**Background**

Spraying contractors treat small, wet or steep fields where a tractor cannot go. Our customers are the dealers who equip these contractors and keep the machines running. They need a battery-powered spraying hexacopter that two people can bring on a pickup and work with all day, changing batteries and refilling at the field's edge.

**Goals**

- Carry 30 litres (30 kg) of spray liquid.
- Hover with a full tank for 0.15 h on 9.2 kW.
- Give a full thrust of at least 1.6 times the take-off weight.
- Spray at least 4 L/min over a swath of 5 m.
- Hold its height over the crop, watch for obstacles ahead and follow corrected satellite positions.
- Pack down by hand, without tools, to 1.5 x 1.5 m and 0.9 m high.
- Let one person change the battery without tools.

**Constraints**

- Volume: 200 a year.
- Mass: at most 42 kg with battery and an empty tank, as two people lift it.
- Supply: 51.8 V nominal, 14 lithium cells in series, to suit the contractors' chargers.
- Filling: from a spout 40 mm in diameter, through a strainer.
- Landing: a touchdown at 1 m/s with a full tank, on wet and slippery ground, without lasting damage.
- Stubble: at least 150 mm between the ground and everything except the landing gear, standing full and ready to fly.
- Environment: crop chemicals, spray mist, dust, and washing with a garden hose.
- The maker has a general machine shop with sheet-metal, tube, welding and assembly departments and an electronics bench. Suppliers cover plastics, castings, forgings, extrusions, composites, rubber, circuit boards and surface treatment.

## Design

**Six rotors under a full tank**

1. *Weight.* My first budget is 32 kg ready to fly. Added up piece by piece, the craft comes to about 36.5 kg, so I size it for 66 kg at take-off. Each rotor then hovers on 66 × 9.81 / 6 = 108 N and must reach 173 N. I design for 195 N. The load cases are 195 N upward at every arm's end, and a hard landing with a full tank.

2. *Propellers.* The closest rotors stand 1,000 mm apart, so 864 mm propellers leave 136 mm between tips. Hover power rises as the diameter shrinks: 700 mm propellers would need about 9.2 × 864 / 700 = 11.4 kW. The blades fold on their hubs.

3. *Drive.* A gearbox would allow a smaller motor, but adds seals and lubrication in the spray. A flat outrunner drives each propeller directly.
   - Full thrust needs 7.2 N m at 4,200 rpm. At 0.095 N m/A, the 80 A controller gives 7.6 N m.
   - Hovering full needs 4.2 N m at the most loaded rotor, against 4.5 N m continuous.
   - Thrust passes through shaft, circlip and the lower 6001 bearing, then through a spacer and the upper bearing's outer ring into the motor base's shoulder.
   - At 4,500 rpm a blade pulls with an estimated 4.1 kN, or 4,100 / (12 × 10) = 34 MPa on its moulded-in brass bush. Creep and fatigue of the nylon there still need an endurance test above full speed.

**A wide spray without a boom**

4. *Stretched hexagon.* A regular hexagon of 1,000 mm radius would spread the nozzles over 2,170 mm. I move the two side rotors out to 1,380 mm, which gives 2,930 mm. A separate boom of that width would need its own folds.

5. *Drops.* Four drops hang under the front and side motors, with two nozzles each. Eight nozzles at 0.6 L/min give 4.8 L/min. Each side has its own 5 L/min pump, which supplies 2.4 L/min.

**Folding long arms under a low frame**

6. *Joints.* The four shorter arms fold down at 555 mm. A side arm folded only at 935 mm would leave the craft over 2.1 m wide. Hung from a joint at 535 mm, its outer 909 mm would hit the ground, as the arms lie 570 mm up. So each side arm swings forward at 535 mm and folds down at 935 mm. The folded ends clear the floor by 37 mm.

7. *Lock.* The fold pivots lie 24 mm under the arm's axis, so thrust closes the joint. A threaded sleeve wedges both halves together on a 1 in 8 cone, and five turns free it. A toggle latch would be quicker, but would need adjusting as it wears; the sleeve has 3.5 mm of travel left for that. Thrust bends the swing joints across their pivots, so these have a 24 mm lug instead of 16 mm.

8. *Tubes.* All arm tubes are 35 mm outside. The side arms' inner tubes have 3 mm walls: 195 N × 1.13 m / 2,225 mm³ = 99 MPa at the frame. A 1.5 mm wall there would see 174 MPa. The shorter arms keep 1.5 mm, at 102 MPa. Carbon outer lengths save mass far from the middle. Six braces tie the arms into a ring, which also gives hands a hold.

**Liquid and battery between the rails**

9. *Frame.* Milled 6061 blocks plug into 20 × 40 × 2 mm box rails with epoxy and screws. A welded frame would soften at its joints and need straightening. At a design moment of 185 N m the plain rail sees 185,000 / 2,223 = 83 MPa, and about 119 MPa at its access holes, before notch effect and fatigue, which are still to be worked out.

10. *Tank.* It hangs through the frame, its head resting on the rails, and holds about 31 litres: 20 in the belly and 11 in the head. A battery on top would make the craft over 1 m high and block the filler. It stands behind the tank instead and lifts straight out while a spring plunger is held back. The filler strainer is 44 mm wide at its narrowest.

11. *Energy.* The battery holds 51.8 V × 28 Ah = 1,450 Wh.

12. *Nose.* Pumps, flow meter and obstacle radar hang under a moulded nose box, which is screwed to an aluminium deck; avionics and distribution board sit on the deck, under a canopy with sponge seals. The height radar clips to the landing gear. Satellite antennas stand on the front arms.

**Skids that flex**

13. The skids splay outward, so on slippery ground they bend freely. At 3.6 g each corner takes 583 N on a 239 mm lever: 139 N m / 275 mm³ = 506 MPa, about the yield of 7075-T6. Hence that alloy, in 16 × 2 mm tube. 6061 would yield at about half the load.

**Power and liquid through moving joints**

14. Sleeved harnesses run inside the arms, close over the pivots, with slack in the next tube for folding. The battery's two leads lie side by side so that their magnetic fields cancel. Liquid goes from the tank through strainer, meter and pumps to 8 mm hoses clipped under the arms.

**Making 200 a year**

- Blocks, tees, controller trays: milled. Hinge halves and motor clamps: machined from extruded lengths, which saves cutting the profile.
- Motor bases, bells, shafts, lock sleeves: turned.
- Rails, aluminium tubes: sawn, with any holes drilled in jigs. Skids: bent soft at R85, then heat-treated to T6.
- Deck, battery cradle: laser-cut and bent. Lids, blade straps: laser-cut.
- Blades, nozzle forks, stow clips: moulded in glass-filled nylon. Hose clips and tank buffers: moulded in TPU.
- Canopy, nose box: moulded in ASA for their slots and posts, though 200 a year is light use of a mould.
- Tank: rotationally moulded HDPE, a hollow shape in one piece, over blind inserts so that no screw pierces the wet wall.
- Bought: carbon tubes, motor sets, controllers, bearings, battery, pumps, nozzles, sensors, fasteners.

**Assembly and service**

1. Bond and screw the frame; add landing gear, tank and battery cradle.
2. Bond the inner tubes and hinge roots; add outer arms, sleeves and stow clips.
3. Build each motor on its tray lid, plug in its phases, and clamp the drive on its arm.
4. Hang the drops; fit nose, braces, leads and hoses.
5. Close the canopy, try the battery and test the motors bare. Remove the battery before fitting the propellers.

A drive comes off its arm as one unit with its harness, which is first unplugged under the canopy and then drawn out through the arm. The canopy lifts off after four screws.

**Check against the brief**

- 30 litres: to be tested on moulded tanks, as wall and shrinkage vary. I calculate about 31 to the brim, which leaves little room for foam; if it falls short, the head must grow.
- 0.15 h on 9.2 kW: to be tested. The estimate is 177 A × 51.8 V = 9.17 kW, and 1,450 / 9,170 = 0.158 h. That leaves almost no reserve, about 29 seconds, though the tank empties in 30 / 4.8 = 6.3 minutes. A flat battery drops the craft, so the flight controller must be set to land it by itself while the charge still covers the descent, and the 0.15 h is to be tested with that charge kept back. A usable reserve calls for a larger battery, which isn't sized yet.
- Thrust 1.6 times weight: 6 × 195 / 647 = 1.8 by calculation; to be tested.
- 4 L/min: met, 4.8. Swath 5 m: to be tested.
- Height, obstacles, position: equipment fitted; to be tested.
- Packed size: met, within 1.29 × 1.28 m and 0.79 m high, by hand.
- Battery change without tools: met, one person lifts its 8.5 kg by the handle.
- 42 kg: to be tested by weighing; the pieces add up to about 36.5 kg, 14 % over my budget.
- 51.8 V, 14 cells: met.
- 40 mm spout: met, 44 mm.
- Touchdown at 1 m/s: to be tested; I estimate yield at 1.1 m/s with both skids down together. One skid first isn't worked out, and may call for a thicker tube.
- 150 mm clearance: met, 216 mm at the nozzles, less about 20 mm of sag when full.
- Chemicals, mist, dust and washing: to be tested.
- 200 a year: not shown. The processes above suit it, but shop hours must be added up: blocks, tees, trays, hinge halves and clamps alone are 38 a craft, 7,600 a year.

Weak spots that stay open: the long side arms are flexible, so their natural frequency must be compared with the rotors' speed, and the motors hover full at 93 % of their continuous rating, so they need a heat test in summer air and, if they fail it, a larger size. There is no wired stop button: the radio disarms the motors, and the flight controller has yet to be set to stop them by itself on the ground when the radio link fails. The rotors' directions do not alternate, so its mixer is set to match them.

One need is missed, and holds up the release: safe protection of the main supply. It has no fuse, because a blown one would drop the craft, yet a short could set it on fire. Tests must show that the battery's own protection bears full thrust and clears a short; the model does not have a protection proven in this way yet.

design.py (build123d, millimetres) builds the pieces and their assembly, and ends with product, the parts list, where each made piece names the folder of its shop programs. Part 1 of 4:

FILE: design.py
"""Six-rotor crop spraying drone with folding arms. The nose points to -y."""

import functools
import math
from collections import defaultdict, namedtuple

from build123d import *


# ---------------------------------------------------------------- layout
ARM_Z = 570  # axis of the arms over the floor
ROTOR_R, SIDE_ROTOR_R = 1000, 1380  # rotors from the middle
OUTER_ARM = 445  # fold to rotor
SWING_R = 535  # forward swing of the side arms
SPLAY = 60  # front and rear arms, from the side arms
TUBE_D, TUBE_WALL, MIDDLE_WALL, SIDE_WALL = 35, 1.5, 2, 3  # the walls of a side arm thicken toward its root
SOCKET_D, CLAMP_BORE = 35.3, 35.1  # a tube is bedded in 0.15 of epoxy in its socket; slit clamps close on it
SCREW_FLAT = 22  # seat of an M4 x 6 that locates a tube: it lies on the neutral axis, and its tip ends in the tube's wall
THRUST = 195  # newtons a rotor at 4,200 rpm and 7.2 N m: 1.8 times its share of 66 kg
CABLE_BORE = 32
PLUG_PLAY = 0.25  # of a spigot that is bonded into a drawn tube
# Each arm: its bearing from +x, its rotor's hand (1 anticlockwise from above) and where its blades stand.
# The hands run + - + + - -, three each way; the flight controller's mixer is set up for this order, not for an alternating one.
ARMS = {"left": (0, 1, 88), "rear left": (60, -1, 150), "rear right": (120, 1, 17),
        "right": (180, 1, 88), "front right": (240, -1, 150), "front left": (300, -1, 29)}

# ---------------------------------------------------------------- centre frame
RAIL_W, RAIL_H, RAIL_WALL, RAIL_R = 20, 40, 2, 1
RAIL_X, RAIL_Y = 160, 232  # middle lines of the side and cross rails
SIDE_RAIL, CROSS_RAIL = (23, 194), 100  # ends of a side rail; half the length of a cross rail
RAIL_SCREWS = (8, 42)  # from each end
RAIL_HOLES = 28  # tank and cradle screws, each way from a side rail's middle
BLOCK_H, BOSS_D = 45, 43
# A tongue is bedded in epoxy in its rail and screwed: 185 N m at full thrust give about 4 MPa in the bond and 83 MPa in the rail.
TONGUE_W, TONGUE_L, TONGUE_PLAY, TONGUE_HOLE = 15.5, 50, 0.5, 24
CORNER_FACE, CORNER_SEAT, CORNER_NECK, CORNER_MOUTH = 248, 272, 305, 335  # along the arm, from the middle
CORNER_WALL = 31.5  # of the leg's socket, from the arm's axis
SIDE_NECK, SIDE_SEAT, SIDE_MOUTH = 198, 195, 250
SIDE_WINDOW, SIDE_WINDOW_TOP = (158, 192, 12, 6.2), 10  # way of the harness under a side block: from, to, half width, corner radius
SIDE_BORE, SIDE_BORE_L, SIDE_FLAT = 28, 10, 21
ROOT_SCREWS = (10, 26)  # locating screws, from the inner tube's end
CORNER_POCKET, CORNER_POCKET_D = (156, 211), 16  # lightens the block from below
LEG_X, LEG_Y, LEG_D, LEG_BOSS = 198, 253, 20, 26
LEG_SOCKET = 36
TOP = BLOCK_H / 2  # the frame's top, over the arms' axis
RAIL_Z = TOP - RAIL_H / 2
DECK_Z = ARM_Z + TOP

# ---------------------------------------------------------------- fold joint: x along the arm, 0 over the pivot
PIVOT_DROP, PIVOT_D, BUSH_D, BUSH_L = 24, 8, 10, 15
HINGE_D, COLLAR_D = 47, 45
ROOT_END, ROOT_SEAT, KEEL_END = -100, -49, -48
ROOT_HOLLOW_END = -45
# Names, width of the fork, its gap and the bore under the tongue. Thrust bends a swing hinge across its pivot, so that one is the stouter.
Hinge = namedtuple("Hinge", "name bolt fork gap hollow")
FOLD, SWING = Hinge("Hinge", "Pivot bolt", 35, 16, 40), Hinge("Swing", "Swing bolt", 40, 24, 38)
EAR_R, FORK_BACK = 9, -15
KNUCKLE_R, HINGE_PLAY, LUG_FILLET = 8, 0.3, 2
LUG_PLAY, PIVOT_SPRING = 0.06, 1.9  # two disc springs draw the ears against the lug with 2 kN: about 5 N m brake the arm
SCARF_R = 6.2  # inside corners of the scarf
LOCK_FROM, LOCK_TIP, LOCK_END = 30, 44, 88  # the sleeve's mouth, the tongue's tip and the joint's end
LOCK_CONE, LOCK_TAPER = (26, LOCK_TIP - 1), 1 / 8  # on this cone the sleeve wedges root and knuckle together
KNUCKLE_SEAT, KNUCKLE_PIN, PIN_L = 47, 54, 6
KNUCKLE_THREAD, SLEEVE_THREAD, LOCK_PITCH = 57, 65, 3  # M45 x 3, anodised and greased, begins here; past its run-out the sleeve has 3.5 mm to take up wear
RING_X, RING_BORE, RING_CORD, RING_GROOVE = 48.5, 42, 2, 2.65  # O-ring that brakes the sleeve against vibration and keeps grit from the thread
LOCK_TURNS, LOCK_OFF = 5, 10  # turns that free the tongue, and that take the sleeve off its thread
SLEEVE_D, SLEEVE_BORE, SLEEVE_EDGE = 53, 45.2, 2
FLUTE_D, SLEEVE_FLUTES, SLEEVE_FLUTE, SLEEVE_FLUTE_L = 12, 12, 1.2, 44  # grip for wet gloves: cutter, number, depth and length
HINGE_SCREWS, HINGE_FLAT = (-85, -65), (-92, -58)
CLIP_SCREWS = (-40, -24)
CLIP_LOW, CLIP_JAW, CLIP_WALL, CLIP_TOP = -100, 18, 2.5, 30  # bottom, jaw height, the post's wall and its width at the top
JAW_T, JAW_WRAP, JAW_TIP, JAW_BITE = 4, 25, 5, 0.2  # the jaws reach so many degrees past the middle; at 1.1 % strain they hold the sleeve with about 55 N
JAW_ROOT, JAW_OPEN = (0, 15), 4.8  # where a jaw bends, and how many degrees it may

# ---------------------------------------------------------------- braces
BRACE_R, BRACE_EAR, BRACE_D, BRACE_WALL = 424, 35, 16, 1
BRACE_COLLAR_D, BRACE_COLLAR_W, BRACE_EAR_T = 42, 16, 6
CLEVIS_D, CLEVIS_NOSE, CLEVIS_L, CLEVIS_SLOT, CLEVIS_SPIGOT = 20, 7, 28, 15, 18
CLEVIS_BORE, CLEVIS_BORE_END = 10, 19
BRACE_SPAN = 2 * (BRACE_R * math.sin(math.radians(SPLAY / 2)) - BRACE_EAR * math.cos(math.radians(SPLAY / 2)))
LUG_W, LUG_SCREW, LUG_LOW, SLIT = 16, -26.5, -32, 2  # clamp lugs under a collar

# ---------------------------------------------------------------- motor mount: origin where the rotor's axis meets the arm's
CLAMP_D, CLAMP_FROM, CLAMP_TO, TUBE_END = 41, -45, 50, 12
CLAMP_SCREWS = (-35, 4, 38)  # two over the tube, one for the lamp
CLAMP_PIN, CLAMP_PAD = -15, 8  # the screws that level the drive on its tube, and the height of their pads
MOUNT_W, FLANGE_Z, TRAY_Z, LID_Z, LID_T = 62, 17, 21, 44.5, 1.5
TRAY_FROM, TRAY_WALL, TRAY_FLOOR, TRAY_R = -100, 1.5, 1.5, 6
MOTOR_SCREWS = [(x, y) for x in (-22, 22) for y in (-26, 26)]
FLANGE_WAIST, FLANGE_CUTS = 17, [(-60, -29), (-15, 15), (29, 65)]  # the flange keeps a lug for each screw
KEEL_CUT = (12, 30, -21.5)  # between the tube's screws and the lamp's
LID_SCREWS = [(-94, -25), (-94, 25)]
FEED_X, FEED_L, FEED_W = 31, 26, 14  # way of the harness into the tray
DROP_X, DROP_Z, DROP_EAR, DROP_SLOT, DROP_STOP, DROP_FOLD = -10, -43, 7, 8, 8, 65  # swivel
DROP_TONGUE, DROP_HEAD_HOLE = 7.2, 7.2  # the bolt's head passes one ear and presses the tongue on the other, so the clamp closes freely
LAMP_D, LAMP_L = 44, 14

# ---------------------------------------------------------------- motor, in the mount's frame
BASE_Z, BASE_T, BASE_D = LID_Z + LID_T, 6, 98
BEARING_BORE, BEARING_D, BEARING_W, SPACER_L = 12, 28, 8, 8  # 6001-2RS
TOWER_D, TOWER_TOP, TOWER_HOLE = 36, 71.5, 24
VENT_R, VENT_D = 37, 20  # drains in the base
PHASE_D, PHASE_BORE, PHASE_HOLE = 4.3, 10, 14  # three 12 AWG leads, and their grommet
STATOR_D, STATOR_Z, STATOR_H, SLOTS, POLES = 96, 55, 16, 36, 42
MOTOR_D, RING_Z, RING_TOP, YOKE_T = 106, 53, 75, 2
BELL_LOW, BELL_TOP, BELL_T, BELL_HUB, BELL_RIM = 72, 83, 2, 40, 98
BELL_VENTS, BELL_VENT_Z, BELL_VENT_H, BELL_VENT_D, BELL_VENT_R = 16, 76.2, 2.5, 25, 59.5
SHAFT_END, PILOT_D, PILOT_H = 43, 18, 3
BOND_PLAY = 0.05  # of stator and magnet ring on their seats, filled with retaining compound
UPPER_BEARING = BASE_Z + BEARING_W + SPACER_L
CLIP_T, CLIP_GROOVE, CLIP_SLOT = 1, 11.5, 1.1  # DIN 471 12 x 1

# ---------------------------------------------------------------- propeller
PROP_D, BLADE_Z, BLADE_PIVOT = 864, 97, 35
# At 4,500 rpm a blade pulls with 4.1 kN: 21 MPa beside its bush, and half of that in a hover.
ROOT_T, ROOT_R, ROOT_L, WASHER_T, BLADE_BUSH = 10, 18, 26, 1, 12
ROOT_BOSS, ROOT_RIM, ROOT_WEB = 21, 3, 4.5  # the root is cored from both faces
BLADE_SLEEVE_D, BLADE_SQUEEZE = 10, 0.15  # the strap squeezes the blade's washers by so much
HUB_L, HUB_W, STRAP_T, HUB_PCD = 94, 32, 3, 31
HUB_SCREWS = [(HUB_PCD / 2 * math.cos(math.radians(a)), HUB_PCD / 2 * math.sin(math.radians(a))) for a in (45, 135, 225, 315)]
HUB_SEAT, HUB_TOP = BLADE_Z - ROOT_T / 2 - WASHER_T, BLADE_Z + ROOT_T / 2 + WASHER_T
HUB_BLOCK = 2 * (BLADE_PIVOT - ROOT_R) - 0.1
# Along a blade from its pivot: leading edge, chord, pitch angle, thickness, and the share of it that lies over the chord.
BLADE = [(10, 14, 28, 0, 5.8, 0.5), (30, 16, 34, 2, 6, 0.5), (60, 18, 54, 18, 5.6, 0.7), (100, 22, 76, 20, 4.5, 0.75), (160, 21, 70, 15, 4.1, 0.75),
         (240, 18, 58, 11, 3.6, 0.75), (320, 15, 47, 8, 3, 0.75), (380, 13, 39, 7, 2.4, 0.75), (PROP_D / 2 - BLADE_PIVOT, 9, 32, 6, 2, 0.75)]
BLADE_SECTIONS = 32
BLADE_EDGE = 1.2  # land at both edges

# ---------------------------------------------------------------- spray drop
HEAD_D, HEAD_NECK, HEAD_L, HEAD_SPIGOT = 22, 9, 40, 20
HEAD_BORE, HEAD_BORE_END = 12, -18
ROD_D, ROD_WALL = 20, 1.5
FORK_Z, FORK_SOCKET, FORK_BOSS, ARCH_T = -195, 30, 26, 7  # the arch is twice ARCH_T thick
NOZZLE_X, NOZZLE_BOSS, NOZZLE_TOP, NOZZLE_SEAT = 95, 18, -42, -72
ARCH_TOP, ARCH_LOW = (-6, -17, -44), (-33, -40, -62)  # heights at the middle, half way and the nozzles
ROD_L = DROP_Z - HEAD_L - FORK_Z + FORK_SOCKET
HOSE_D, HOSE_DROP, HOSE_CLIP_W, HOSE_CLIP_GRIP = 8, 33, 6, 0.3
HOSE_CLIPS = {"front": (385, 704, 868), "side": (302, 715, 1190)}

# ---------------------------------------------------------------- landing gear
TEE_Z, TEE_H, TEE_ARM, TEE_ARM_W, TEE_ARM_H, TEE_SEAT, TEE_WEB = 340, 70, 45, 22, 24, 15, 4
BAR_D, BAR_WALL, GEAR_WALL, SKID_WALL = 16, 1, 1.5, 2  # at 66 kg the skids bear 3.6 g, or a touchdown at 1.1 m/s, on a slippery floor
SKID_X, SKID_Y, SKID_KNEE = 402, 378, 240
SKID_R = 85  # 7075 bears no tighter bend
LEG_SCREW, TEE_SCREW, BAR_PIN = 16, 18, 32  # from a tube's end; over the tee's middle; along its arm
LEG_L = ARM_Z - TOP + LEG_SOCKET - TEE_Z - TEE_WEB / 2
BUFFER_Y, BUFFER_W = (-120, 50), 16

# ---------------------------------------------------------------- tank
TANK_WALL, TANK_X, TANK_LOW, TANK_TOP, TANK_ROUND, TANK_EDGE = 3, 143, 288, 757, 22, 10
# The belly from the side: y, z, radius (negative in a hollow corner).
TANK_BELLY = [(-207, TANK_LOW, 30), (90, TANK_LOW, 30), (90, 392, 26), (38, 402, -12), (38, 640, 26), (-166, 640, 26), (-166, 530, -20), (-207, 498, 30)]
# The head over the frame: height, half width, front, back.
TANK_HEAD = [(DECK_Z, 176, -180, 49), (724, 171, -177, 45), (TANK_TOP, 66, -134, -12)]
NECK_Y, NECK_D, NECK_PITCH, NECK_HOLE, NECK_BORE, NECK_H, NECK_FLANGE = -73, 80, 3, 70, 62, 20, 88
CAP_D, CAP_H, CAP_T, GASKET_T = 91, 20, 3, 2
CAP_FLUTES, CAP_FLUTE, CAP_FLUTE_L, BREATHER_D = 16, 2.5, 14, 6  # grip for wet gloves: number, depth and length; the breather's hole
INSERT_D, INSERT_L = 9, 13  # blind inserts that the wall is moulded over
OUTLET_Y, LEVEL_Y, PORT_D = -125, -30, 24

# ---------------------------------------------------------------- nose: height, then the corners of one half from the front to the back
SHELL_T = 2
CANOPY_BACK = -181
CANOPY_LOW, CANOPY_RIM = 593, 611
CANOPY_FOOT = [(115, -365), (184.5, -319), (184.5, CANOPY_BACK)]
CANOPY = [(613, (112, -359), (181, -314)), (714, (112, -296), (172, -257)), (741, (102, -246), (136, -224))]
CANOPY_VENTS = [((-60, 673), (-34, 702)), ((-20, 685), (0, 707)), ((-3, 668), (26, 705)), ((10, 656), (34, 687)), ((30, 656), (51, 683)),
                ((32, 635), (64, 672)), ((-68, 664), (-36, 634)), ((-44, 661), (-22, 641)), ((-24, 666), (10, 638))]
VENT_W, VENT_DEPTH = 4, 0.8  # the slots are blind, so that the electronics stay dry
CANOPY_DENT = (76, -230, 52, 14)  # a shallow scoop in each side of the roof: x, y, length, width
CANOPY_SCREWS, CANOPY_SCREW_Z = (-280, -215), 603
NOSE_LOW, NOSE_BACK = 493, -245
NOSE_STEPS = [(553, 0), (565, 0.3), (567, 1.8), (578, 2.1), (580, 3.6), (DECK_Z, 4)]  # the upper part steps outward in bands: height, and how far
NOSE = [(NOSE_LOW, (116, -341), (128, -329), (126, -300), (104, -248)), (549, (122, -349), (134, -337), (130, -300), (106, -246.5)),
        *[(z, (125 + out, -351 - out), (137 + out, -339 - out / 2), (133 + out, -300), (108 - draft, NOSE_BACK - draft)) for z, out in NOSE_STEPS for draft in [(DECK_Z - z) / 40]]]
NOSE_WELLS = [(x * s, y) for x, y in ((108, -322), (80, -264)) for s in (-1, 1)]
CAMERA_Z, CAMERA_LAMPS, CAMERA_SCREWS = 526, 32, 50
DECK_T, DECK_X, DECK_FRONT, DECK_BACK, DECK_FLANGE = 2, 182.1, -358, -185, (-298, -197, 608.5)
DECK_NOTCH, DECK_GROMMET = (94, 148, -214), (0, -340)
# Where the thick cables pass the deck on the +x side
# The battery's two leads run side by side through the first two lanes on the +x side, and both rear harnesses through those on the -x side.
LANES = {"inner": (112, -194), "middle": (126, -194), "front": (116, -207), "side": (139, -194)}
HARNESS_D, SEAL_T, SEAL_LAP, SEAL_SLOT = 10, 4, 5, (100.5, -198.5, 8, 21)  # the slot takes the thin leads, and is then filled with silicone
SEAL_HOLE, SEAL_SLIT, GROMMET_HOLE = 9, 0.8, 12  # the holes grip the cables
SEAL_W, SEAL_BITE = 11, 1.5  # the band of closed-cell sponge that shuts the gap between deck and canopy
DECK_SCREWS = [(RAIL_X, -226), (106, -RAIL_Y)]
PUMP_X, PUMP_Y, PUMP_FEET = 78, -335, [(x, y) for x in (-22, 22) for y in (32, 55)]
RADAR_Y, RADAR_FEET, METER_Y, METER_FEET = -318, 24, -262, 14

# ---------------------------------------------------------------- distribution board
BOARD_L, BOARD_W, BOARD_T, BOARD_Y, STANDOFF_L = 150, 76, 2, -230, 8
BOARD_SCREWS = [(x * (BOARD_L / 2 - 5), y * (BOARD_W / 2 - 5)) for x in (-1, 1) for y in (-1, 1)]
BOARD_Z = DECK_Z + DECK_T + STANDOFF_L
XT90_PITCH, XT90_PIN, XT60_PITCH, XT60_PIN, TERMINAL_PIN, PIN_PLAY = 11, 5, 7.2, 4, 8, 0.2
MOTOR_PLUGS = [(x, y) for x in (-50, 50) for y in (18, 0, -18)]
TERMINALS = [(14, 18), (-14, 18)]
SMALL_PLUGS = [(-22, -29), (0, -29), (22, -29)]

# ---------------------------------------------------------------- battery bay
CRADLE_T, CRADLE_X, CRADLE_LOW, CRADLE_FROM, CRADLE_TO, CRADLE_LIP = 2, 149, 408, 50, 164, 16
CRADLE_GUIDE = (440, 574)
FLARE_RISE, FLARE_L, FLARE_W, FLARE_ANGLE = 4, 10, 10, 30  # the lips flare out at the mouth
BATTERY_H, BATTERY_EDGE, LATCH_Z = 246, 4, 520
LATCH_GROOVE, LATCH_SEAT, LATCH_RAMP = 15.5, 21, 30  # the groove begins with a ramp that presses the pin back
BATTERY_Y = (CRADLE_FROM + CRADLE_TO) / 2
PLUG_Y, PLUG_SCREWS, POLE_X, POLE_D = BATTERY_Y + 15, 40, 16, 8
SHELL_L, SHELL_W, SHELL_H, SHELL_GLAND, SHELL_LEADS = 52, 22, 40, 4, (-12, -24, -35)  # the plug's potted back shell, and the heights of plus, minus and the data lead

UP = (Align.CENTER, Align.CENTER, Align.MIN)
DOWN = (Align.CENTER, Align.CENTER, Align.MAX)
PITCH = {3: 0.5, 4: 0.7, 5: 0.8, 6: 1}
SINK_D = 9  # countersink for ISO 10642 M4


# ================================================================ features that many pieces share
def polar(r, angle, across=0.0):
    """The point r along a bearing and so far to the left of it."""
    c, s = math.cos(math.radians(angle)), math.sin(math.radians(angle))
    return r * c - across * s, r * s + across * c


def outline(corners):
    """A face through the corners (x, y) or (x, y, radius)."""
    with BuildSketch(mode=Mode.PRIVATE) as flat:
        area = sum(a[0] * b[1] - a[1] * b[0] for a, b in zip(corners, [*corners[1:], corners[0]]))
        Polygon(*[c[:2] for c in corners][::1 if area > 0 else -1], align=None)
        for x, y, radius in (c for c in corners if len(c) > 2 and c[2]):
            fillet(flat.vertices().sort_by_distance((x, y, 0))[0], radius)
    return flat.sketch.face()


def inset(corners, by):
    """The corners of an anticlockwise outline, with each side moved inward."""
    moved = []
    for a, b, c in zip([corners[-1], *corners], corners, [*corners[1:], corners[0]]):
        n, m = (Vector(p[1] - q[1], q[0] - p[0]).normalized() for p, q in ((a, b), (b, c)))
        p = Vector(*b[:2]) + (n + m) * by / (1 + n.dot(m))
        moved.append((p.X, p.Y, *[max(r - by, 0.5) for r in b[2:]]))
    return moved


def turned(profile, axis=Axis.Z, mode=Mode.ADD):
    """Revolves corners (diameter, place along the axis)."""
    flat = [(d / 2, h, *r) if axis == Axis.Z else (h, d / 2, *r) for d, h, *r in profile]
    revolve(Plane.XZ * outline(flat), axis, mode=mode)


def block(x, y, z, mode=Mode.ADD):
    """A box between two limits along each axis."""
    with Locations((sum(x) / 2, sum(y) / 2, sum(z) / 2)):
        Box(abs(x[1] - x[0]), abs(y[1] - y[0]), abs(z[1] - z[0]), mode=mode)


def pin(d, at, along, length, mode=Mode.ADD):
    with Locations(Plane(at, z_dir=along)):
        Cylinder(d / 2, length, align=UP, mode=mode)


def plain(at, along, d, depth, **more):
    return dict(at=tuple(at), along=tuple(along), d=d, depth=depth, **more)


def tapped(at, along, m, thread, depth):
    return plain(at, along, round(m - PITCH[m], 1), depth, tap=m, tap_depth=thread)


def cross_hole(middle, along, near, far):
    """For a countersunk M4 across a socket: clearance in the near wall, thread in the far one."""
    middle, along = Vector(middle), Vector(along).normalized()
    return [plain(middle - along * near, along, 4.2, near, countersink=SINK_D), tapped(middle + along * far, -along, 4, far - 6, far - 3)]


def locating_hole(middle, out, seat=SCREW_FLAT):
    """For an M4 x 6 in the wall of a socket."""
    return tapped(Vector(middle) + Vector(out) * seat, -Vector(out), 4, 7, 10)


def flute_places(d, depth, count):
    """Centres of the flutes round a grip of diameter d."""
    return [polar((d + FLUTE_D) / 2 - depth, 360 * (k + 0.5) / count) for k in range(count)]


def drill(holes):
    """Cuts the holes; threads stand at their major diameter."""
    for hole in holes:
        pin(hole.get("ream", hole["d"]), hole["at"], hole["along"], hole["depth"], Mode.SUBTRACT)
        if "tap" in hole:
            pin(hole["tap"], hole["at"], hole["along"], hole["tap_depth"], Mode.SUBTRACT)
        if "countersink" in hole:
            with Locations(Plane(hole["at"], z_dir=hole["along"])):
                Cone(hole["countersink"] / 2, 0, hole["countersink"] / 2, align=UP, mode=Mode.SUBTRACT)


def socket(d, mouth, seat, lead=0.5):
    """The profile of a bore with a lead-in, from its mouth to its seat."""
    return [(0, mouth), (d + 2 * lead, mouth), (d, mouth + math.copysign(lead, seat - mouth)), (d, seat), (0, seat)]


def tube(d, wall, length, holes=()):
    """A length of tube along x, from 0."""
    with BuildPart() as part:
        with BuildSketch(Plane.YZ):
            Circle(d / 2)
            Circle(d / 2 - wall, mode=Mode.SUBTRACT)
        extrude(amount=length)
        drill(holes)
    return part.part


def across(x, way, d, size=4.2):
    """A hole through both walls of a tube of diameter d."""
    return plain(Vector(x, 0, 0) - Vector(way) * d / 2, way, size, d + 1)


X, Y, Z = Vector(1, 0, 0), Vector(0, 1, 0), Vector(0, 0, 1)


# ================================================================ centre frame
TONGUE_LOW, TONGUE_TOP = TOP - RAIL_H + RAIL_WALL, TOP - RAIL_WALL - TONGUE_PLAY


def tongue_hole(middle, way):
    """Lightens a tongue between its screws."""
    return plain(Vector(middle.X, middle.Y, (TONGUE_LOW + TONGUE_TOP) / 2) - way * TONGUE_W / 2, way, TONGUE_HOLE, TONGUE_W + 1)


def corner_point(x, y, hand, z=0.0):
    return Vector(hand * (x - RAIL_X), y - RAIL_Y, z)


def corner_outline(hand):
    half, side, cross = TONGUE_W / 2, SIDE_RAIL[1] - TONGUE_L, CROSS_RAIL - TONGUE_L
    edge, (cosine, sine) = LEG_X + LEG_BOSS / 2, polar(1, SPLAY)
    corners = [(RAIL_X - half, side, 2), (RAIL_X + half, side, 2), (RAIL_X + half, RAIL_Y - 4, 7), (edge, LEG_Y - 9, 12),
               (edge, (CORNER_MOUTH - edge * cosine) / sine, 12), polar(CORNER_MOUTH, SPLAY, SCREW_FLAT),
               (((RAIL_Y + half) * cosine - SCREW_FLAT) / sine, RAIL_Y + half, 7), (cross, RAIL_Y + half, 2), (cross, RAIL_Y - half, 2),
               ((CORNER_FACE - (RAIL_Y - half) * sine) / cosine, RAIL_Y - half, 7), (RAIL_X - half, (CORNER_FACE - (RAIL_X - half) * cosine) / sine, 7)]
    return outline([(*tuple(corner_point(c[0], c[1], hand))[:2], *c[2:]) for c in corners])


def corner_steps(hand):
    """The tongues, as (x limits, y limits)."""
    ends = [((RAIL_X - 16, SIDE_RAIL[1] - TONGUE_L - 8), (RAIL_X + 16, SIDE_RAIL[1])), ((CROSS_RAIL - TONGUE_L - 8, RAIL_Y - 16), (CROSS_RAIL, RAIL_Y + 16))]
    return [tuple(sorted(v) for v in zip(*[tuple(corner_point(*p, hand))[:2] for p in pair])) for pair in ends]


def corner_axis(hand, r):
    """The plane across the arm at r from the middle; its x points to the leg."""
    way = Vector(hand * polar(1, SPLAY)[0], polar(1, SPLAY)[1], 0)
    return Plane(corner_point(*polar(r, SPLAY), hand), x_dir=(hand * polar(0, SPLAY, -1)[0], polar(0, SPLAY, -1)[1], 0), z_dir=way)


def corner_taps(hand):
    """Rail screws from below and deck screws from above."""
    below = [(RAIL_X, SIDE_RAIL[1] - s) for s in RAIL_SCREWS] + [(CROSS_RAIL - s, RAIL_Y) for s in RAIL_SCREWS]
    return ([tapped(corner_point(x, y, hand, TONGUE_LOW), Z, 5, 12, 16) for x, y in below],
            [tapped(corner_point(x, -y, hand, TOP), -Z, 4, 10, 14) for x, y in DECK_SCREWS])


def corner_holes(hand):
    leg = corner_point(LEG_X, LEG_Y, hand, LEG_SOCKET - TOP - LEG_SCREW)
    holes = [*[locating_hole(across.origin, -across.x_dir) for s in ROOT_SCREWS for across in [corner_axis(hand, CORNER_SEAT + s)]],
             tongue_hole(corner_point(RAIL_X, SIDE_RAIL[1] - TONGUE_L / 2, hand), X * hand), tongue_hole(corner_point(CROSS_RAIL - TONGUE_L / 2, RAIL_Y, hand), Y)]
    return holes + [plain(leg + X * hand * LEG_BOSS / 2, X * -hand, 4.2, LEG_BOSS / 2, countersink=SINK_D), tapped(leg + X * hand * LEG_BOSS / 2, X * -hand, 4, 32, 36)]


def corner_relief():
    """What is cut away round the arm's boss, seen along the arm."""
    with BuildSketch(mode=Mode.PRIVATE) as relief:
        with Locations((CORNER_WALL, 0)):
            Rectangle(72, 80, align=(Align.MAX, Align.CENTER))
        Circle(BOSS_D / 2, mode=Mode.SUBTRACT)
    return relief.sketch.face()


def corner_block(hand):
    with BuildPart() as part:
        extrude(corner_outline(hand), TOP, both=True)
        for x, y in corner_steps(hand):
            block(x, y, (TONGUE_TOP, TOP), Mode.SUBTRACT)
            block(x, y, (-TOP, TONGUE_LOW), Mode.SUBTRACT)
        neck, mouth = corner_axis(hand, CORNER_NECK), corner_axis(hand, CORNER_MOUTH)
        extrude(neck * corner_relief(), CORNER_MOUTH - CORNER_NECK + 1, neck.z_dir, mode=Mode.SUBTRACT)
        pin(SOCKET_D, mouth.origin, -mouth.z_dir, CORNER_MOUTH - CORNER_SEAT, Mode.SUBTRACT)
        pin(CABLE_BORE, mouth.origin, -mouth.z_dir, CORNER_MOUTH - CORNER_FACE + 1, Mode.SUBTRACT)
        with Locations(mouth):
            Cone(SOCKET_D / 2, SOCKET_D / 2 + 0.5, 0.5, align=DOWN, mode=Mode.SUBTRACT)
        pin(CORNER_POCKET_D, corner_point(*CORNER_POCKET, hand, -TOP), Z, LEG_SOCKET, Mode.SUBTRACT)
        pin(LEG_D + 0.1, corner_point(LEG_X, LEG_Y, hand, -TOP), Z, LEG_SOCKET, Mode.SUBTRACT)
        with Locations(corner_point(LEG_X, LEG_Y, hand, -TOP)):
            Cone(LEG_D / 2 + 0.55, LEG_D / 2 + 0.05, 0.5, align=UP, mode=Mode.SUBTRACT)
        drill([*corner_taps(hand)[0], *corner_taps(hand)[1], *corner_holes(hand)])
    return part.part


def make_corner_block_a():
    return corner_block(1)


def make_corner_block_b():
    return corner_block(-1)


def side_outline():
    half, tip, mouth = TONGUE_W / 2, SIDE_RAIL[0] + TONGUE_L, SIDE_MOUTH - RAIL_X
    one = [(-half, -tip, 2), (half, -tip, 2), (half, -15.5, 6.2), (22, -15.5, 6.2), (32, -SIDE_FLAT), (mouth, -SIDE_FLAT)]
    return outline(one + [(c[0], -c[1], *c[2:]) for c in one[::-1]])


def side_window():
    first, last, half, r = SIDE_WINDOW
    return outline([(x - RAIL_X, y, r) for x, y in ((first, -half), (last, -half), (last, half), (first, half))])


SIDE_TAPS = [tapped((0, s * (SIDE_RAIL[0] + k), TONGUE_LOW), Z, 5, 12, 16) for s in (-1, 1) for k in RAIL_SCREWS]
SIDE_HOLES = [*[locating_hole((SIDE_SEAT + s - RAIL_X, 0, 0), Y, SIDE_FLAT) for s in ROOT_SCREWS], *[tongue_hole(Y * s * (SIDE_RAIL[0] + TONGUE_L / 2), X) for s in (-1, 1)]]


def make_side_block():
    """Origin on the rail's middle line."""
    with BuildPart() as part:
        extrude(side_outline(), TOP, both=True)
        for s in (-1, 1):
            y = (s * SIDE_RAIL[0], s * (SIDE_RAIL[0] + TONGUE_L))
            block((-RAIL_W, RAIL_W), y, (TONGUE_TOP, TOP), Mode.SUBTRACT)
            block((-RAIL_W, RAIL_W), y, (-TOP, TONGUE_LOW), Mode.SUBTRACT)
        turned([(BOSS_D, SIDE_NECK - RAIL_X), (80, SIDE_NECK - RAIL_X), (80, SIDE_MOUTH - RAIL_X), (BOSS_D, SIDE_MOUTH - RAIL_X)], Axis.X, Mode.SUBTRACT)
        turned(socket(SOCKET_D, SIDE_MOUTH - RAIL_X, SIDE_SEAT - RAIL_X), Axis.X, Mode.SUBTRACT)
        pin(SIDE_BORE, (SIDE_SEAT - RAIL_X, 0, 0), -X, SIDE_BORE_L, Mode.SUBTRACT)
        extrude(Plane.XY.offset(-TOP) * side_window(), TOP + SIDE_WINDOW_TOP, Z, mode=Mode.SUBTRACT)
        drill(SIDE_TAPS + SIDE_HOLES)
    return part.part


def rail_holes(length, on_top):
    """Screws go into the tongues from below; those in the top wall come in through a larger hole."""
    ends = [s * (length / 2 - k) for s in (-1, 1) for k in RAIL_SCREWS]
    return [*[plain((x, 0, -RAIL_H / 2), Z, 5.5, RAIL_WALL + 3) for x in ends], *[plain((x, 0, RAIL_H / 2), -Z, 5.5, RAIL_WALL + 3) for x in on_top],
            *[plain((x, 0, -RAIL_H / 2), Z, 10.5, RAIL_WALL + 5) for x in on_top]]


SIDE_RAIL_L, SIDE_RAIL_Y = SIDE_RAIL[1] - SIDE_RAIL[0], sum(SIDE_RAIL) / 2
SIDE_RAIL_HOLES, CROSS_RAIL_HOLES = rail_holes(SIDE_RAIL_L, (-RAIL_HOLES, RAIL_HOLES)), rail_holes(2 * CROSS_RAIL, ())


def rail(length, holes):
    with BuildPart() as part:
        with BuildSketch(Plane.YZ):
            RectangleRounded(RAIL_W, RAIL_H, RAIL_R)
            Rectangle(RAIL_W - 2 * RAIL_WALL, RAIL_H - 2 * RAIL_WALL, mode=Mode.SUBTRACT)
        extrude(amount=length / 2, both=True)
        drill(holes)
    return part.part


def make_side_rail():
    return rail(SIDE_RAIL_L, SIDE_RAIL_HOLES)


def make_cross_rail():
    return rail(2 * CROSS_RAIL, CROSS_RAIL_HOLES)


# ================================================================ arms
def hinge_holes(length):
    return [across(length + x - ROOT_SEAT, Y, TUBE_D) for x in HINGE_SCREWS]


FOLD_R, SIDE_FOLD_R = ROTOR_R - OUTER_ARM, SIDE_ROTOR_R - OUTER_ARM
INNER_L, SIDE_INNER_L = FOLD_R + ROOT_SEAT - CORNER_SEAT, SWING_R + ROOT_SEAT - SIDE_SEAT
MIDDLE_L, OUTER_L = SIDE_FOLD_R + ROOT_SEAT - SWING_R - KNUCKLE_SEAT, OUTER_ARM + TUBE_END - KNUCKLE_SEAT
INNER_HOLES, SIDE_INNER_HOLES = ([across(x, Y, TUBE_D) for x in ROOT_SCREWS] + hinge_holes(length) for length in (INNER_L, SIDE_INNER_L))


def make_inner_tube():
    return tube(TUBE_D, TUBE_WALL, INNER_L, INNER_HOLES)


def make_side_inner_tube():
    return tube(TUBE_D, SIDE_WALL, SIDE_INNER_L, SIDE_INNER_HOLES)


def make_middle_tube():
    return tube(TUBE_D, MIDDLE_WALL, MIDDLE_L, [across(KNUCKLE_PIN - KNUCKLE_SEAT, Z, TUBE_D, 4), *hinge_holes(MIDDLE_L)])


def make_outer_tube():
    return tube(TUBE_D, TUBE_WALL, OUTER_L, [across(KNUCKLE_PIN - KNUCKLE_SEAT, Y, TUBE_D, 4), across(OUTER_L - TUBE_END + CLAMP_PIN, Y, TUBE_D, 4.1)])


def hinge_section(keel, depth):
    """The extruded keyhole section of a hinge half."""
    with BuildSketch(mode=Mode.PRIVATE) as section:
        Circle(HINGE_D / 2)
        Rectangle(keel, depth, align=(Align.CENTER, Align.MAX))
        Circle(CABLE_BORE / 2, mode=Mode.SUBTRACT)
    return section.sketch.face()


def cone(x):
    """The locking cone at x, as a corner of a turned profile."""
    return COLLAR_D + (LOCK_CONE[1] - x) * LOCK_TAPER, x


KEEL_LOW = -PIVOT_DROP - EAR_R
ROOT_SEAT_CONE = [(COLLAR_D - 2, LOCK_TIP), *map(cone, LOCK_CONE[::-1])]
KNUCKLE_SEAT_CONE = [(COLLAR_D - 4, LOCK_END), (COLLAR_D, LOCK_END - 2), *map(cone, LOCK_CONE[::-1])]
SLEEVE_CONE = [(cone(LOCK_FROM)[0] + 1, LOCK_FROM), cone(LOCK_FROM + 0.5), cone(LOCK_CONE[1] - (SLEEVE_BORE - COLLAR_D) / LOCK_TAPER), (SLEEVE_BORE, SLEEVE_THREAD)]
ROOT_SCARF = [(LOCK_TIP + 16, -50), (LOCK_TIP + 16, 16), (LOCK_TIP, 16), (LOCK_TIP, 0, SCARF_R + 0.5), (EAR_R, 0, SCARF_R), (EAR_R, KEEL_LOW, EAR_R), (-16, KEEL_LOW), (-16, -50)]
ROOT_TAPS = [tapped((x, 0, KEEL_LOW), Z, 4, 17.5, 20) for x in CLIP_SCREWS]


def screw_sides(kind):
    """The sides of a root that are level with the arm's axis, and carry the tube's screws."""
    return (Z,) if kind is SWING else (Y, -Y)


def root_holes(side):
    return [locating_hole((x, 0, 0), side) for x in HINGE_SCREWS]


def root_flat(side):
    """The flat for the screws' heads."""
    return Plane(side * SCREW_FLAT, x_dir=X, z_dir=side) * outline([(x, y) for x, y in zip((*HINGE_FLAT, *HINGE_FLAT[::-1]), (-20, -20, 20, 20))])


def fork_slot(kind):
    half = kind.gap / 2
    return outline([(FORK_BACK, -half, 6.2), (2 * EAR_R + 8, -half), (2 * EAR_R + 8, half), (FORK_BACK, half, 6.2)])


def hinge_root(kind):
    with BuildPart() as part:
        extrude(Plane.YZ.offset(ROOT_END) * hinge_section(kind.fork, -KEEL_LOW), LOCK_TIP - ROOT_END, X)
        turned([(COLLAR_D - 2, ROOT_END), (COLLAR_D, ROOT_END + 1), (COLLAR_D, KEEL_END), (80, KEEL_END), (80, ROOT_END)], Axis.X, Mode.SUBTRACT)
        turned([*ROOT_SEAT_CONE, (80, LOCK_CONE[0]), (80, LOCK_TIP)], Axis.X, Mode.SUBTRACT)
        turned(socket(SOCKET_D, ROOT_END, ROOT_SEAT), Axis.X, Mode.SUBTRACT)
        turned(socket(kind.hollow, LOCK_TIP, ROOT_HOLLOW_END), Axis.X, Mode.SUBTRACT)
        extrude(Plane.XZ * outline(ROOT_SCARF), HINGE_D, both=True, mode=Mode.SUBTRACT)
        extrude(Plane.XY.offset(KEEL_LOW) * fork_slot(kind), -KEEL_LOW - 10, Z, mode=Mode.SUBTRACT)
        pin(PIVOT_D, (0, -kind.fork, -PIVOT_DROP), Y, 2 * kind.fork, Mode.SUBTRACT)
        for side in screw_sides(kind):
            extrude(root_flat(side), 2, side, mode=Mode.SUBTRACT)
            drill(root_holes(side))
        drill(ROOT_TAPS)
    return part.part


def make_hinge_root():
    return hinge_root(FOLD)


def make_swing_root():
    return hinge_root(SWING)


KNUCKLE_FACE, KNUCKLE_LOW = EAR_R + HINGE_PLAY, -PIVOT_DROP - KNUCKLE_R
KNUCKLE_SCARF = [(LOCK_TIP + HINGE_PLAY, 40), (-26, 40), (-26, -48), (LOCK_FROM + 8, -48), (LOCK_FROM + 8, -24.5), (LOCK_FROM, -24.5), (3, KNUCKLE_LOW, 8),
                 (-KNUCKLE_R, KNUCKLE_LOW, KNUCKLE_R - 0.1), (-KNUCKLE_R, KNUCKLE_R - PIVOT_DROP, KNUCKLE_R - 0.1), (KNUCKLE_FACE, KNUCKLE_R - PIVOT_DROP, SCARF_R),
                 (KNUCKLE_FACE, 0, SCARF_R + 0.5), (LOCK_TIP + HINGE_PLAY, 0, SCARF_R)]
KNUCKLE_HOLES = [across(KNUCKLE_PIN, Y, COLLAR_D, 4)]


EAR_ROOM = KNUCKLE_FACE + LUG_FILLET
RING_ENDS = (RING_X - RING_GROOVE / 2, RING_X + RING_GROOVE / 2)


def knuckle_section(kind):
    return hinge_section(kind.gap + 1, -KNUCKLE_LOW)


def hinge_knuckle(kind):
    lug = (kind.gap - LUG_PLAY) / 2
    with BuildPart() as part:
        extrude(Plane.YZ.offset(-KNUCKLE_R) * knuckle_section(kind), LOCK_END + KNUCKLE_R, X)
        turned([*KNUCKLE_SEAT_CONE, (80, LOCK_CONE[0]), (80, LOCK_END)], Axis.X, Mode.SUBTRACT)
        turned([(RING_BORE, RING_ENDS[0]), (RING_BORE, RING_ENDS[1]), (80, RING_ENDS[1]), (80, RING_ENDS[0])], Axis.X, Mode.SUBTRACT)
        turned(socket(SOCKET_D, LOCK_END, KNUCKLE_SEAT), Axis.X, Mode.SUBTRACT)
        extrude(Plane.XZ * outline(KNUCKLE_SCARF), HINGE_D, both=True, mode=Mode.SUBTRACT)
        for s in (-1, 1):  # room for the fork's ears, with a fillet at the lug's root
            extrude(outline([(-20, s * lug), (EAR_ROOM, s * lug, LUG_FILLET), (EAR_ROOM, s * HINGE_D), (-20, s * HINGE_D)]), 40, -Z, mode=Mode.SUBTRACT)
        pin(BUSH_D, (0, -kind.fork, -PIVOT_DROP), Y, 2 * kind.fork, Mode.SUBTRACT)
        drill(KNUCKLE_HOLES)
    return part.part


def make_hinge_knuckle():
    return hinge_knuckle(FOLD)


def make_swing_knuckle():
    return hinge_knuckle(SWING)


SLEEVE_GRIP = [(LOCK_END, y, z) for y, z in flute_places(SLEEVE_D, SLEEVE_FLUTE, SLEEVE_FLUTES)]


def make_lock_sleeve():
    with BuildPart() as part:
        turned([(SLEEVE_D - 2 * SLEEVE_EDGE, LOCK_FROM), (SLEEVE_D, LOCK_FROM + SLEEVE_EDGE), (SLEEVE_D, LOCK_END - SLEEVE_EDGE),
                (SLEEVE_D - 2 * SLEEVE_EDGE, LOCK_END), (COLLAR_D, LOCK_END), (COLLAR_D, SLEEVE_THREAD), *SLEEVE_CONE[::-1]], Axis.X)
        drill([plain(at, -X, FLUTE_D, SLEEVE_FLUTE_L) for at in SLEEVE_GRIP])
    return part.part


def clip_post(wall=0.0):
    """The stow clip's post; with a wall, the room inside it."""
    front = PIVOT_DROP - SLEEVE_D / 2 - 0.6
    low = inset([(-50, -17, 6), (front, -17, 6), (front, 17, 6), (-50, 17, 6)], wall)
    top = inset([(KEEL_END, -CLIP_TOP / 2, 6), (-12, -CLIP_TOP / 2, 6), (-12, CLIP_TOP / 2, 6), (KEEL_END, CLIP_TOP / 2, 6)], wall * 0.85)
    with BuildPart() as post:
        loft([Plane.XY.offset(CLIP_LOW) * outline(low), Plane.XY.offset(KEEL_LOW - wall) * outline(top)], ruled=True)
    return post.part


def make_stow_clip():
    """Its post stops the folded arm, and its jaws spring round the sleeve."""
    seat, draft = SLEEVE_D / 2, 0.3
    mouth = [(0, 0), polar(60, JAW_WRAP - 90), (60, 0), polar(60, 90 - JAW_WRAP)]
    with BuildPart() as part:
        with Locations((PIVOT_DROP, 0, CLIP_LOW)):
            Cone(seat + JAW_T + draft, seat + JAW_T, CLIP_JAW, align=UP)
        extrude(Pos(PIVOT_DROP, 0, CLIP_LOW) * outline(mouth), CLIP_JAW, Z, mode=Mode.SUBTRACT)
        add(clip_post())
        with Locations((PIVOT_DROP, 0, CLIP_LOW)):
            Cone(seat, seat + draft, CLIP_JAW, align=UP, mode=Mode.SUBTRACT)
            with Locations(*[polar(seat + JAW_TIP / 2 - JAW_BITE, s * (90 - JAW_WRAP)) for s in (-1, 1)]):  # round tips, which lead the sleeve in and out
                Cone(JAW_TIP / 2, JAW_TIP / 2 - draft, CLIP_JAW, align=UP)
        add(clip_post(CLIP_WALL), mode=Mode.SUBTRACT)
        drill([plain((x, 0, KEEL_LOW), -Z, 4.5, CLIP_WALL + 1) for x in CLIP_SCREWS])
    return part.part


def collar_outline():
    """A ring with two ears for the braces and a lug for its screw."""
    with BuildSketch(mode=Mode.PRIVATE) as collar:
        Circle(BRACE_COLLAR_D / 2)
        Rectangle(2 * BRACE_EAR + 14, BRACE_EAR_T)
        Rectangle(LUG_W, -LUG_LOW, align=(Align.CENTER, Align.MAX))
        fillet(collar.vertices().filter_by(lambda v: abs(math.hypot(v.X, v.Y) - BRACE_COLLAR_D / 2) < 1e-3), 3.2)
    return collar.sketch.face()


def lug_holes(x):
    """For the M4 that draws a slit collar shut."""
    return [plain((x, -LUG_W / 2, LUG_SCREW), Y, 4.5, LUG_W / 2), tapped((x, LUG_W / 2, LUG_SCREW), -Y, 4, LUG_W / 2 + 1.5, LUG_W / 2 + 4)]


COLLAR_HOLES = lug_holes(0) + [plain((0, s * BRACE_EAR, BRACE_EAR_T / 2), -Z, 5.2, BRACE_EAR_T + 1) for s in (-1, 1)]


def make_brace_collar():
    with BuildPart() as part:
        extrude(Plane.YZ * collar_outline(), BRACE_COLLAR_W / 2, both=True)
        turned(socket(CLAMP_BORE, BRACE_COLLAR_W / 2, -BRACE_COLLAR_W), Axis.X, Mode.SUBTRACT)
        block((-BRACE_COLLAR_W, BRACE_COLLAR_W), (-SLIT / 2, SLIT / 2), (LUG_LOW, 0), Mode.SUBTRACT)
        drill(COLLAR_HOLES)
    return part.part


CLEVIS_HOLES = [plain((0, 0, CLEVIS_D / 2), -Z, 5.2, CLEVIS_D / 2), tapped((0, 0, -CLEVIS_D / 2), Z, 5, CLEVIS_D / 2, CLEVIS_D / 2 + 2)]
CLEVIS_PLUG = BRACE_D - 2 * BRACE_WALL - PLUG_PLAY
CLEVIS = [(0, -CLEVIS_NOSE), (CLEVIS_D - 4, -CLEVIS_NOSE), (CLEVIS_D, 2 - CLEVIS_NOSE), (CLEVIS_D, CLEVIS_L), (CLEVIS_PLUG, CLEVIS_L),
          (CLEVIS_PLUG, CLEVIS_L + CLEVIS_SPIGOT - 0.5), (CLEVIS_PLUG - 1, CLEVIS_L + CLEVIS_SPIGOT), (0, CLEVIS_L + CLEVIS_SPIGOT)]


def make_brace_end():
    with BuildPart() as part:
        turned(CLEVIS, Axis.X)
        pin(CLEVIS_BORE, (CLEVIS_BORE_END, 0, 0), X, CLEVIS_L, Mode.SUBTRACT)
        block((-CLEVIS_NOSE, CLEVIS_SLOT), (-CLEVIS_D, CLEVIS_D), (-BRACE_EAR_T / 2 - 0.1, BRACE_EAR_T / 2 + 0.1), Mode.SUBTRACT)
        drill(CLEVIS_HOLES)
    return part.part


BRACE_L = BRACE_SPAN - 2 * CLEVIS_L


def make_brace_tube():
    return tube(BRACE_D, BRACE_WALL, BRACE_L)


def drafted(face_at, half, draft=0.15):
    """A moulded prism about z = 0 that narrows to both faces; face_at(inset) gives its outline."""
    loft([Plane.XY.offset(side * half) * face_at(draft * abs(side)) for side in (-1, 0, 1)], ruled=True)


def make_hose_clip():
    """A soft band that is stretched onto the arm, with an eye for the hose. Its axis is z, the eye lies toward -y."""
    with BuildPart() as part:
        with BuildSketch():
            Circle(TUBE_D / 2 - HOSE_CLIP_GRIP + 1.5)
            Rectangle(3, HOSE_DROP, align=(Align.CENTER, Align.MAX))
            with Locations((0, -HOSE_DROP)):
                Circle(HOSE_D / 2 + 1.7)
                Circle(HOSE_D / 2 + 0.2, mode=Mode.SUBTRACT)
            Circle(TUBE_D / 2 - HOSE_CLIP_GRIP, mode=Mode.SUBTRACT)
        extrude(amount=HOSE_CLIP_W / 2, both=True)
    return part.part


# ================================================================ motor mount
def clamp_section():
    with BuildSketch(mode=Mode.PRIVATE) as section:
        Circle(CLAMP_D / 2)
        with Locations((0, FLANGE_Z)):
            Rectangle(MOUNT_W, TRAY_Z - FLANGE_Z, align=(Align.CENTER, Align.MIN))
        Rectangle(30, FLANGE_Z, align=(Align.CENTER, Align.MIN))
        Rectangle(LUG_W, DROP_EAR - DROP_Z, align=(Align.CENTER, Align.MAX))
        Rectangle(2 * SCREW_FLAT, CLAMP_PAD)
        Circle(CLAMP_BORE / 2, mode=Mode.SUBTRACT)
    return section.sketch.face()


CLAMP_KEEL = [(CLAMP_FROM - 12, -66), (CLAMP_TO + 12, -66), (CLAMP_TO + 12, LUG_LOW),
              (KEEL_CUT[1], LUG_LOW), (*KEEL_CUT[1:], 4.2), (*KEEL_CUT[::2], 4.2), (KEEL_CUT[0], LUG_LOW),
              (DROP_X + DROP_EAR, LUG_LOW, 4.2), (DROP_X + DROP_EAR, DROP_Z - DROP_EAR, DROP_EAR - 0.4),
              (DROP_X - DROP_EAR, DROP_Z - DROP_EAR, DROP_EAR - 0.4), (DROP_X - DROP_EAR, LUG_LOW, 4.2), (CLAMP_FROM - 12, LUG_LOW)]
CLAMP_HOLES = [*[h for x in CLAMP_SCREWS for h in lug_holes(x)], plain((DROP_X, -LUG_W / 2, DROP_Z), Y, 4.1, LUG_W + 1),
               plain((DROP_X, -LUG_W / 2, DROP_Z), Y, DROP_HEAD_HOLE, LUG_W / 2), *[locating_hole((CLAMP_PIN, 0, 0), side) for side in (Y, -Y)]]


def feed_slot():
    with BuildSketch(mode=Mode.PRIVATE) as slot:
        with Locations((FEED_X, 0)):
            SlotOverall(FEED_L, FEED_W)
    return slot.sketch.face()


def flange_cuts():
    return [outline([(a, s * FLANGE_WAIST, 4.2), (b, s * FLANGE_WAIST, 4.2), (b, s * (MOUNT_W / 2 + 12)), (a, s * (MOUNT_W / 2 + 12))]) for a, b in FLANGE_CUTS for s in (-1, 1)]


def make_motor_clamp():
    with BuildPart() as part:
        extrude(Plane.YZ.offset(CLAMP_FROM) * clamp_section(), CLAMP_TO - CLAMP_FROM, X)
        extrude(Plane.XZ * outline(CLAMP_KEEL), LUG_W, both=True, mode=Mode.SUBTRACT)
        block((CLAMP_FROM, CLAMP_TO), (-SLIT / 2, SLIT / 2), (-60, 0), Mode.SUBTRACT)
        block((CLAMP_FROM, CLAMP_TO), (-DROP_SLOT / 2, DROP_SLOT / 2), (-60, DROP_Z + DROP_STOP), Mode.SUBTRACT)
        extrude(feed_slot(), TRAY_Z, Z, mode=Mode.SUBTRACT)
        for cut in flange_cuts():
            extrude(Plane.XY.offset(FLANGE_Z) * cut, TRAY_Z - FLANGE_Z, Z, mode=Mode.SUBTRACT)
        drill(CLAMP_HOLES + [plain((x, y, TRAY_Z), -Z, 4.5, TRAY_Z - FLANGE_Z) for x, y in MOTOR_SCREWS])
    return part.part


def tray_outline():
    return outline([(x, y, TRAY_R) for x, y in ((TRAY_FROM, -MOUNT_W / 2), (CLAMP_TO, -MOUNT_W / 2), (CLAMP_TO, MOUNT_W / 2), (TRAY_FROM, MOUNT_W / 2))])

def tray_pocket():
    """The controller's room, which leaves a boss for each screw."""
    wide, narrow, r = MOUNT_W / 2 - TRAY_WALL, 22, 4.2
    half = [(TRAY_FROM + TRAY_WALL, -narrow + 2, r), (-88, -narrow + 2, 2), (-80, -wide, r), (-33, -wide, r), (-26, -narrow, 3), (-18, -narrow, 3), (-11, -wide, r),
            (11, -wide, r), (18, -narrow, 3), (26, -narrow, 3), (33, -wide, r), (CLAMP_TO - TRAY_WALL, -wide, r)]
    return outline(half + [(x, -y, r) for x, y, r in half[::-1]])


TRAY_TAPS = [tapped((x, y, LID_Z), -Z, 3, 8, 11) for x, y in LID_SCREWS]


def make_controller_tray():
    with BuildPart() as part:
        extrude(Plane.XY.offset(TRAY_Z) * tray_outline(), LID_Z - TRAY_Z, Z)
        extrude(Plane.XY.offset(TRAY_Z + TRAY_FLOOR) * tray_pocket(), LID_Z, Z, mode=Mode.SUBTRACT)
        extrude(feed_slot(), LID_Z, Z, mode=Mode.SUBTRACT)
        drill(TRAY_TAPS + [plain((x, y, LID_Z), -Z, 4.5, LID_Z) for x, y in MOTOR_SCREWS])
    return part.part


def make_tray_lid():
    with BuildPart() as part:
        with BuildSketch():
            add(tray_outline())
            Circle(TOWER_HOLE / 2, mode=Mode.SUBTRACT)  # its rim holds the lower bearing
            with Locations((-VENT_R, 0)):  # the phase leads' grommet
                Circle(PHASE_HOLE / 2, mode=Mode.SUBTRACT)
            with Locations(*MOTOR_SCREWS):
                Circle(4.5 / 2, mode=Mode.SUBTRACT)
            with Locations(*LID_SCREWS):
                Circle(3.4 / 2, mode=Mode.SUBTRACT)
        extrude(amount=LID_T)
    return part.part


# ================================================================ motor
BASE_OUTSIDE = [(TOWER_D - 1, TOWER_TOP), (TOWER_D - BOND_PLAY, TOWER_TOP - 0.5), (TOWER_D - BOND_PLAY, STATOR_Z), (TOWER_D + 4, STATOR_Z), (TOWER_D + 4, BASE_Z + BASE_T),
                (BASE_D, BASE_Z + BASE_T), (BASE_D, BASE_Z + BASE_T - 2), (BASE_D - 20, BASE_Z)]
BASE_INSIDE = [(BEARING_D + 1, BASE_Z), (BEARING_D, BASE_Z + 0.5), (BEARING_D, UPPER_BEARING + BEARING_W), (TOWER_HOLE, UPPER_BEARING + BEARING_W), (TOWER_HOLE, TOWER_TOP)]
BASE_HOLES = [*[tapped((x, y, BASE_Z), Z, 4, BASE_T + 1.5, BASE_T + 4) for x, y in MOTOR_SCREWS],
              *[plain((*polar(VENT_R, a), BASE_Z + BASE_T), -Z, VENT_D, BASE_T + 1) for a in range(0, 360, 90)]]


def make_motor_base():
    with BuildPart() as part:
        turned(BASE_OUTSIDE + BASE_INSIDE)
        drill(BASE_HOLES)
    return part.part


SPACER_D = BEARING_D - 0.1


def make_bearing_spacer():
    with BuildPart() as part:
        turned([(TOWER_HOLE, 0), (SPACER_D - 0.6, 0), (SPACER_D, 0.3), (SPACER_D, SPACER_L - 0.3), (SPACER_D - 0.6, SPACER_L), (TOWER_HOLE, SPACER_L)])
    return part.part


BELL_SPIGOT = MOTOR_D - 2 * YOKE_T - BOND_PLAY
BELL_UNDER = [(16, UPPER_BEARING + BEARING_W), (16, BELL_LOW), (BELL_SPIGOT - 1, BELL_LOW), (BELL_SPIGOT, BELL_LOW + 0.5), (BELL_SPIGOT, RING_TOP), (MOTOR_D, RING_TOP)]
BELL_OVER = [(MOTOR_D, BELL_TOP - 3), (MOTOR_D - 8, BELL_TOP)]
BELL_TAPS = [tapped((x, y, BELL_TOP), -Z, 4, BELL_TOP - BELL_LOW + 1.5, BELL_TOP - BELL_LOW + 4) for x, y in HUB_SCREWS]


def make_motor_bell():
    with BuildPart() as part:
        turned([(BEARING_BORE, UPPER_BEARING + BEARING_W), *BELL_UNDER, *BELL_OVER, (BEARING_BORE, BELL_TOP)])
        turned([(BELL_HUB, BELL_LOW), (BELL_RIM, BELL_LOW), (BELL_RIM, BELL_TOP - BELL_T), (BELL_HUB, BELL_TOP - BELL_T)], mode=Mode.SUBTRACT)
        with BuildSketch(Plane.XY.offset(BELL_VENT_Z)):
            with PolarLocations(BELL_VENT_R, BELL_VENTS):
                Circle(BELL_VENT_D / 2)
        extrude(amount=BELL_VENT_H, mode=Mode.SUBTRACT)
        drill(BELL_TAPS)
    return part.part


SHAFT_PRESS = BEARING_BORE + 0.03  # in the bell, whose thrust bears on the shaft's head


def make_motor_shaft():
    groove = BASE_Z - CLIP_SLOT
    with BuildPart() as part:
        turned([(0, SHAFT_END), (BEARING_BORE - 1, SHAFT_END), (BEARING_BORE, SHAFT_END + 0.5), (BEARING_BORE, groove), (CLIP_GROOVE, groove), (CLIP_GROOVE, BASE_Z),
                (BEARING_BORE, BASE_Z), (BEARING_BORE, BELL_LOW), (SHAFT_PRESS, BELL_LOW), (SHAFT_PRESS, BELL_TOP), (PILOT_D - 0.05, BELL_TOP),
                (PILOT_D - 0.05, BELL_TOP + PILOT_H - 0.5), (PILOT_D - 1, BELL_TOP + PILOT_H), (0, BELL_TOP + PILOT_H)])
    return part.part


# ================================================================ propeller
def hub_outline():
    tip = HUB_L / 2
    half = [(HUB_BLOCK / 2 + 4, -HUB_W / 2, 20), (tip, -11, 9), (tip, 11, 9), (HUB_BLOCK / 2 + 4, HUB_W / 2, 20)]
    return outline(half + [(-x, -y, r) for x, y, r in half])


HUB_TAPS = [tapped((s * BLADE_PIVOT, 0, HUB_SEAT), -Z, 6, HUB_SEAT - BELL_TOP + 2, HUB_SEAT - BELL_TOP + 5) for s in (-1, 1)]


def make_blade_holder():
    with BuildPart() as part:
        extrude(Plane.XY.offset(BELL_TOP) * hub_outline(), HUB_TOP - BELL_TOP, Z)
        for s in (-1, 1):
            block((s * HUB_BLOCK / 2, s * HUB_L), (-HUB_W, HUB_W), (HUB_SEAT, HUB_TOP), Mode.SUBTRACT)
        drill([plain((0, 0, HUB_TOP), -Z, PILOT_D, HUB_TOP), *HUB_TAPS, *[plain((x, y, HUB_TOP), -Z, 4.3, HUB_TOP) for x, y in HUB_SCREWS]])
    return part.part


def make_blade_strap():
    with BuildPart() as part:
        with BuildSketch():
            add(hub_outline())
            with Locations(*HUB_SCREWS):
                Circle(4.5 / 2, mode=Mode.SUBTRACT)
            with Locations((-BLADE_PIVOT, 0), (BLADE_PIVOT, 0)):
                Circle(6.3 / 2, mode=Mode.SUBTRACT)
        extrude(amount=STRAP_T)
    return part.part


BLADE_SLEEVE_L, BLADE_SLEEVE_BORE = HUB_TOP - HUB_SEAT - BLADE_SQUEEZE, 6.2
BLADE_SLEEVE = [(BLADE_SLEEVE_D - 0.6, BLADE_SLEEVE_L), (BLADE_SLEEVE_D, BLADE_SLEEVE_L - 0.3), (BLADE_SLEEVE_D, 0)]


def make_blade_sleeve():
    """The blade turns on it, and the bolt clamps strap and holder through it."""
    with BuildPart() as part:
        turned([(BLADE_SLEEVE_BORE, BLADE_SLEEVE_L), *BLADE_SLEEVE, (BLADE_SLEEVE_BORE, 0)])
    return part.part


def blade_rows(hand):
    """Sections at even steps on a smooth curve through BLADE: span, both edges as (y, z), thickness, and its share over the chord."""
    rates = [[(v - u) / (b[0] - a[0]) for u, v in zip(a, b)] for a, b in zip(BLADE, BLADE[1:])]
    slopes = [rates[0], *([2 * p * q / (p + q) if p * q > 0 else 0 for p, q in zip(a, b)] for a, b in zip(rates, rates[1:])), rates[-1]]
    rows = []
    for i in range(BLADE_SECTIONS):
        span = BLADE[0][0] + (BLADE[-1][0] - BLADE[0][0]) * i / (BLADE_SECTIONS - 1)
        k = max(j for j in range(len(BLADE) - 1) if BLADE[j][0] <= span)
        h = BLADE[k + 1][0] - BLADE[k][0]
        t = (span - BLADE[k][0]) / h
        _, lead, chord, angle, thick, over = ((1 + 2 * t) * (1 - t) ** 2 * a + t * (1 - t) ** 2 * h * p + t * t * (3 - 2 * t) * b + t * t * (t - 1) * h * q
                                              for a, b, p, q in zip(BLADE[k], BLADE[k + 1], slopes[k], slopes[k + 1]))
        trail, rise = lead - polar(chord, angle)[0], math.tan(math.radians(angle))
        rows.append((span, (hand * lead, lead * rise), (hand * trail, trail * rise), thick, over))
    return rows
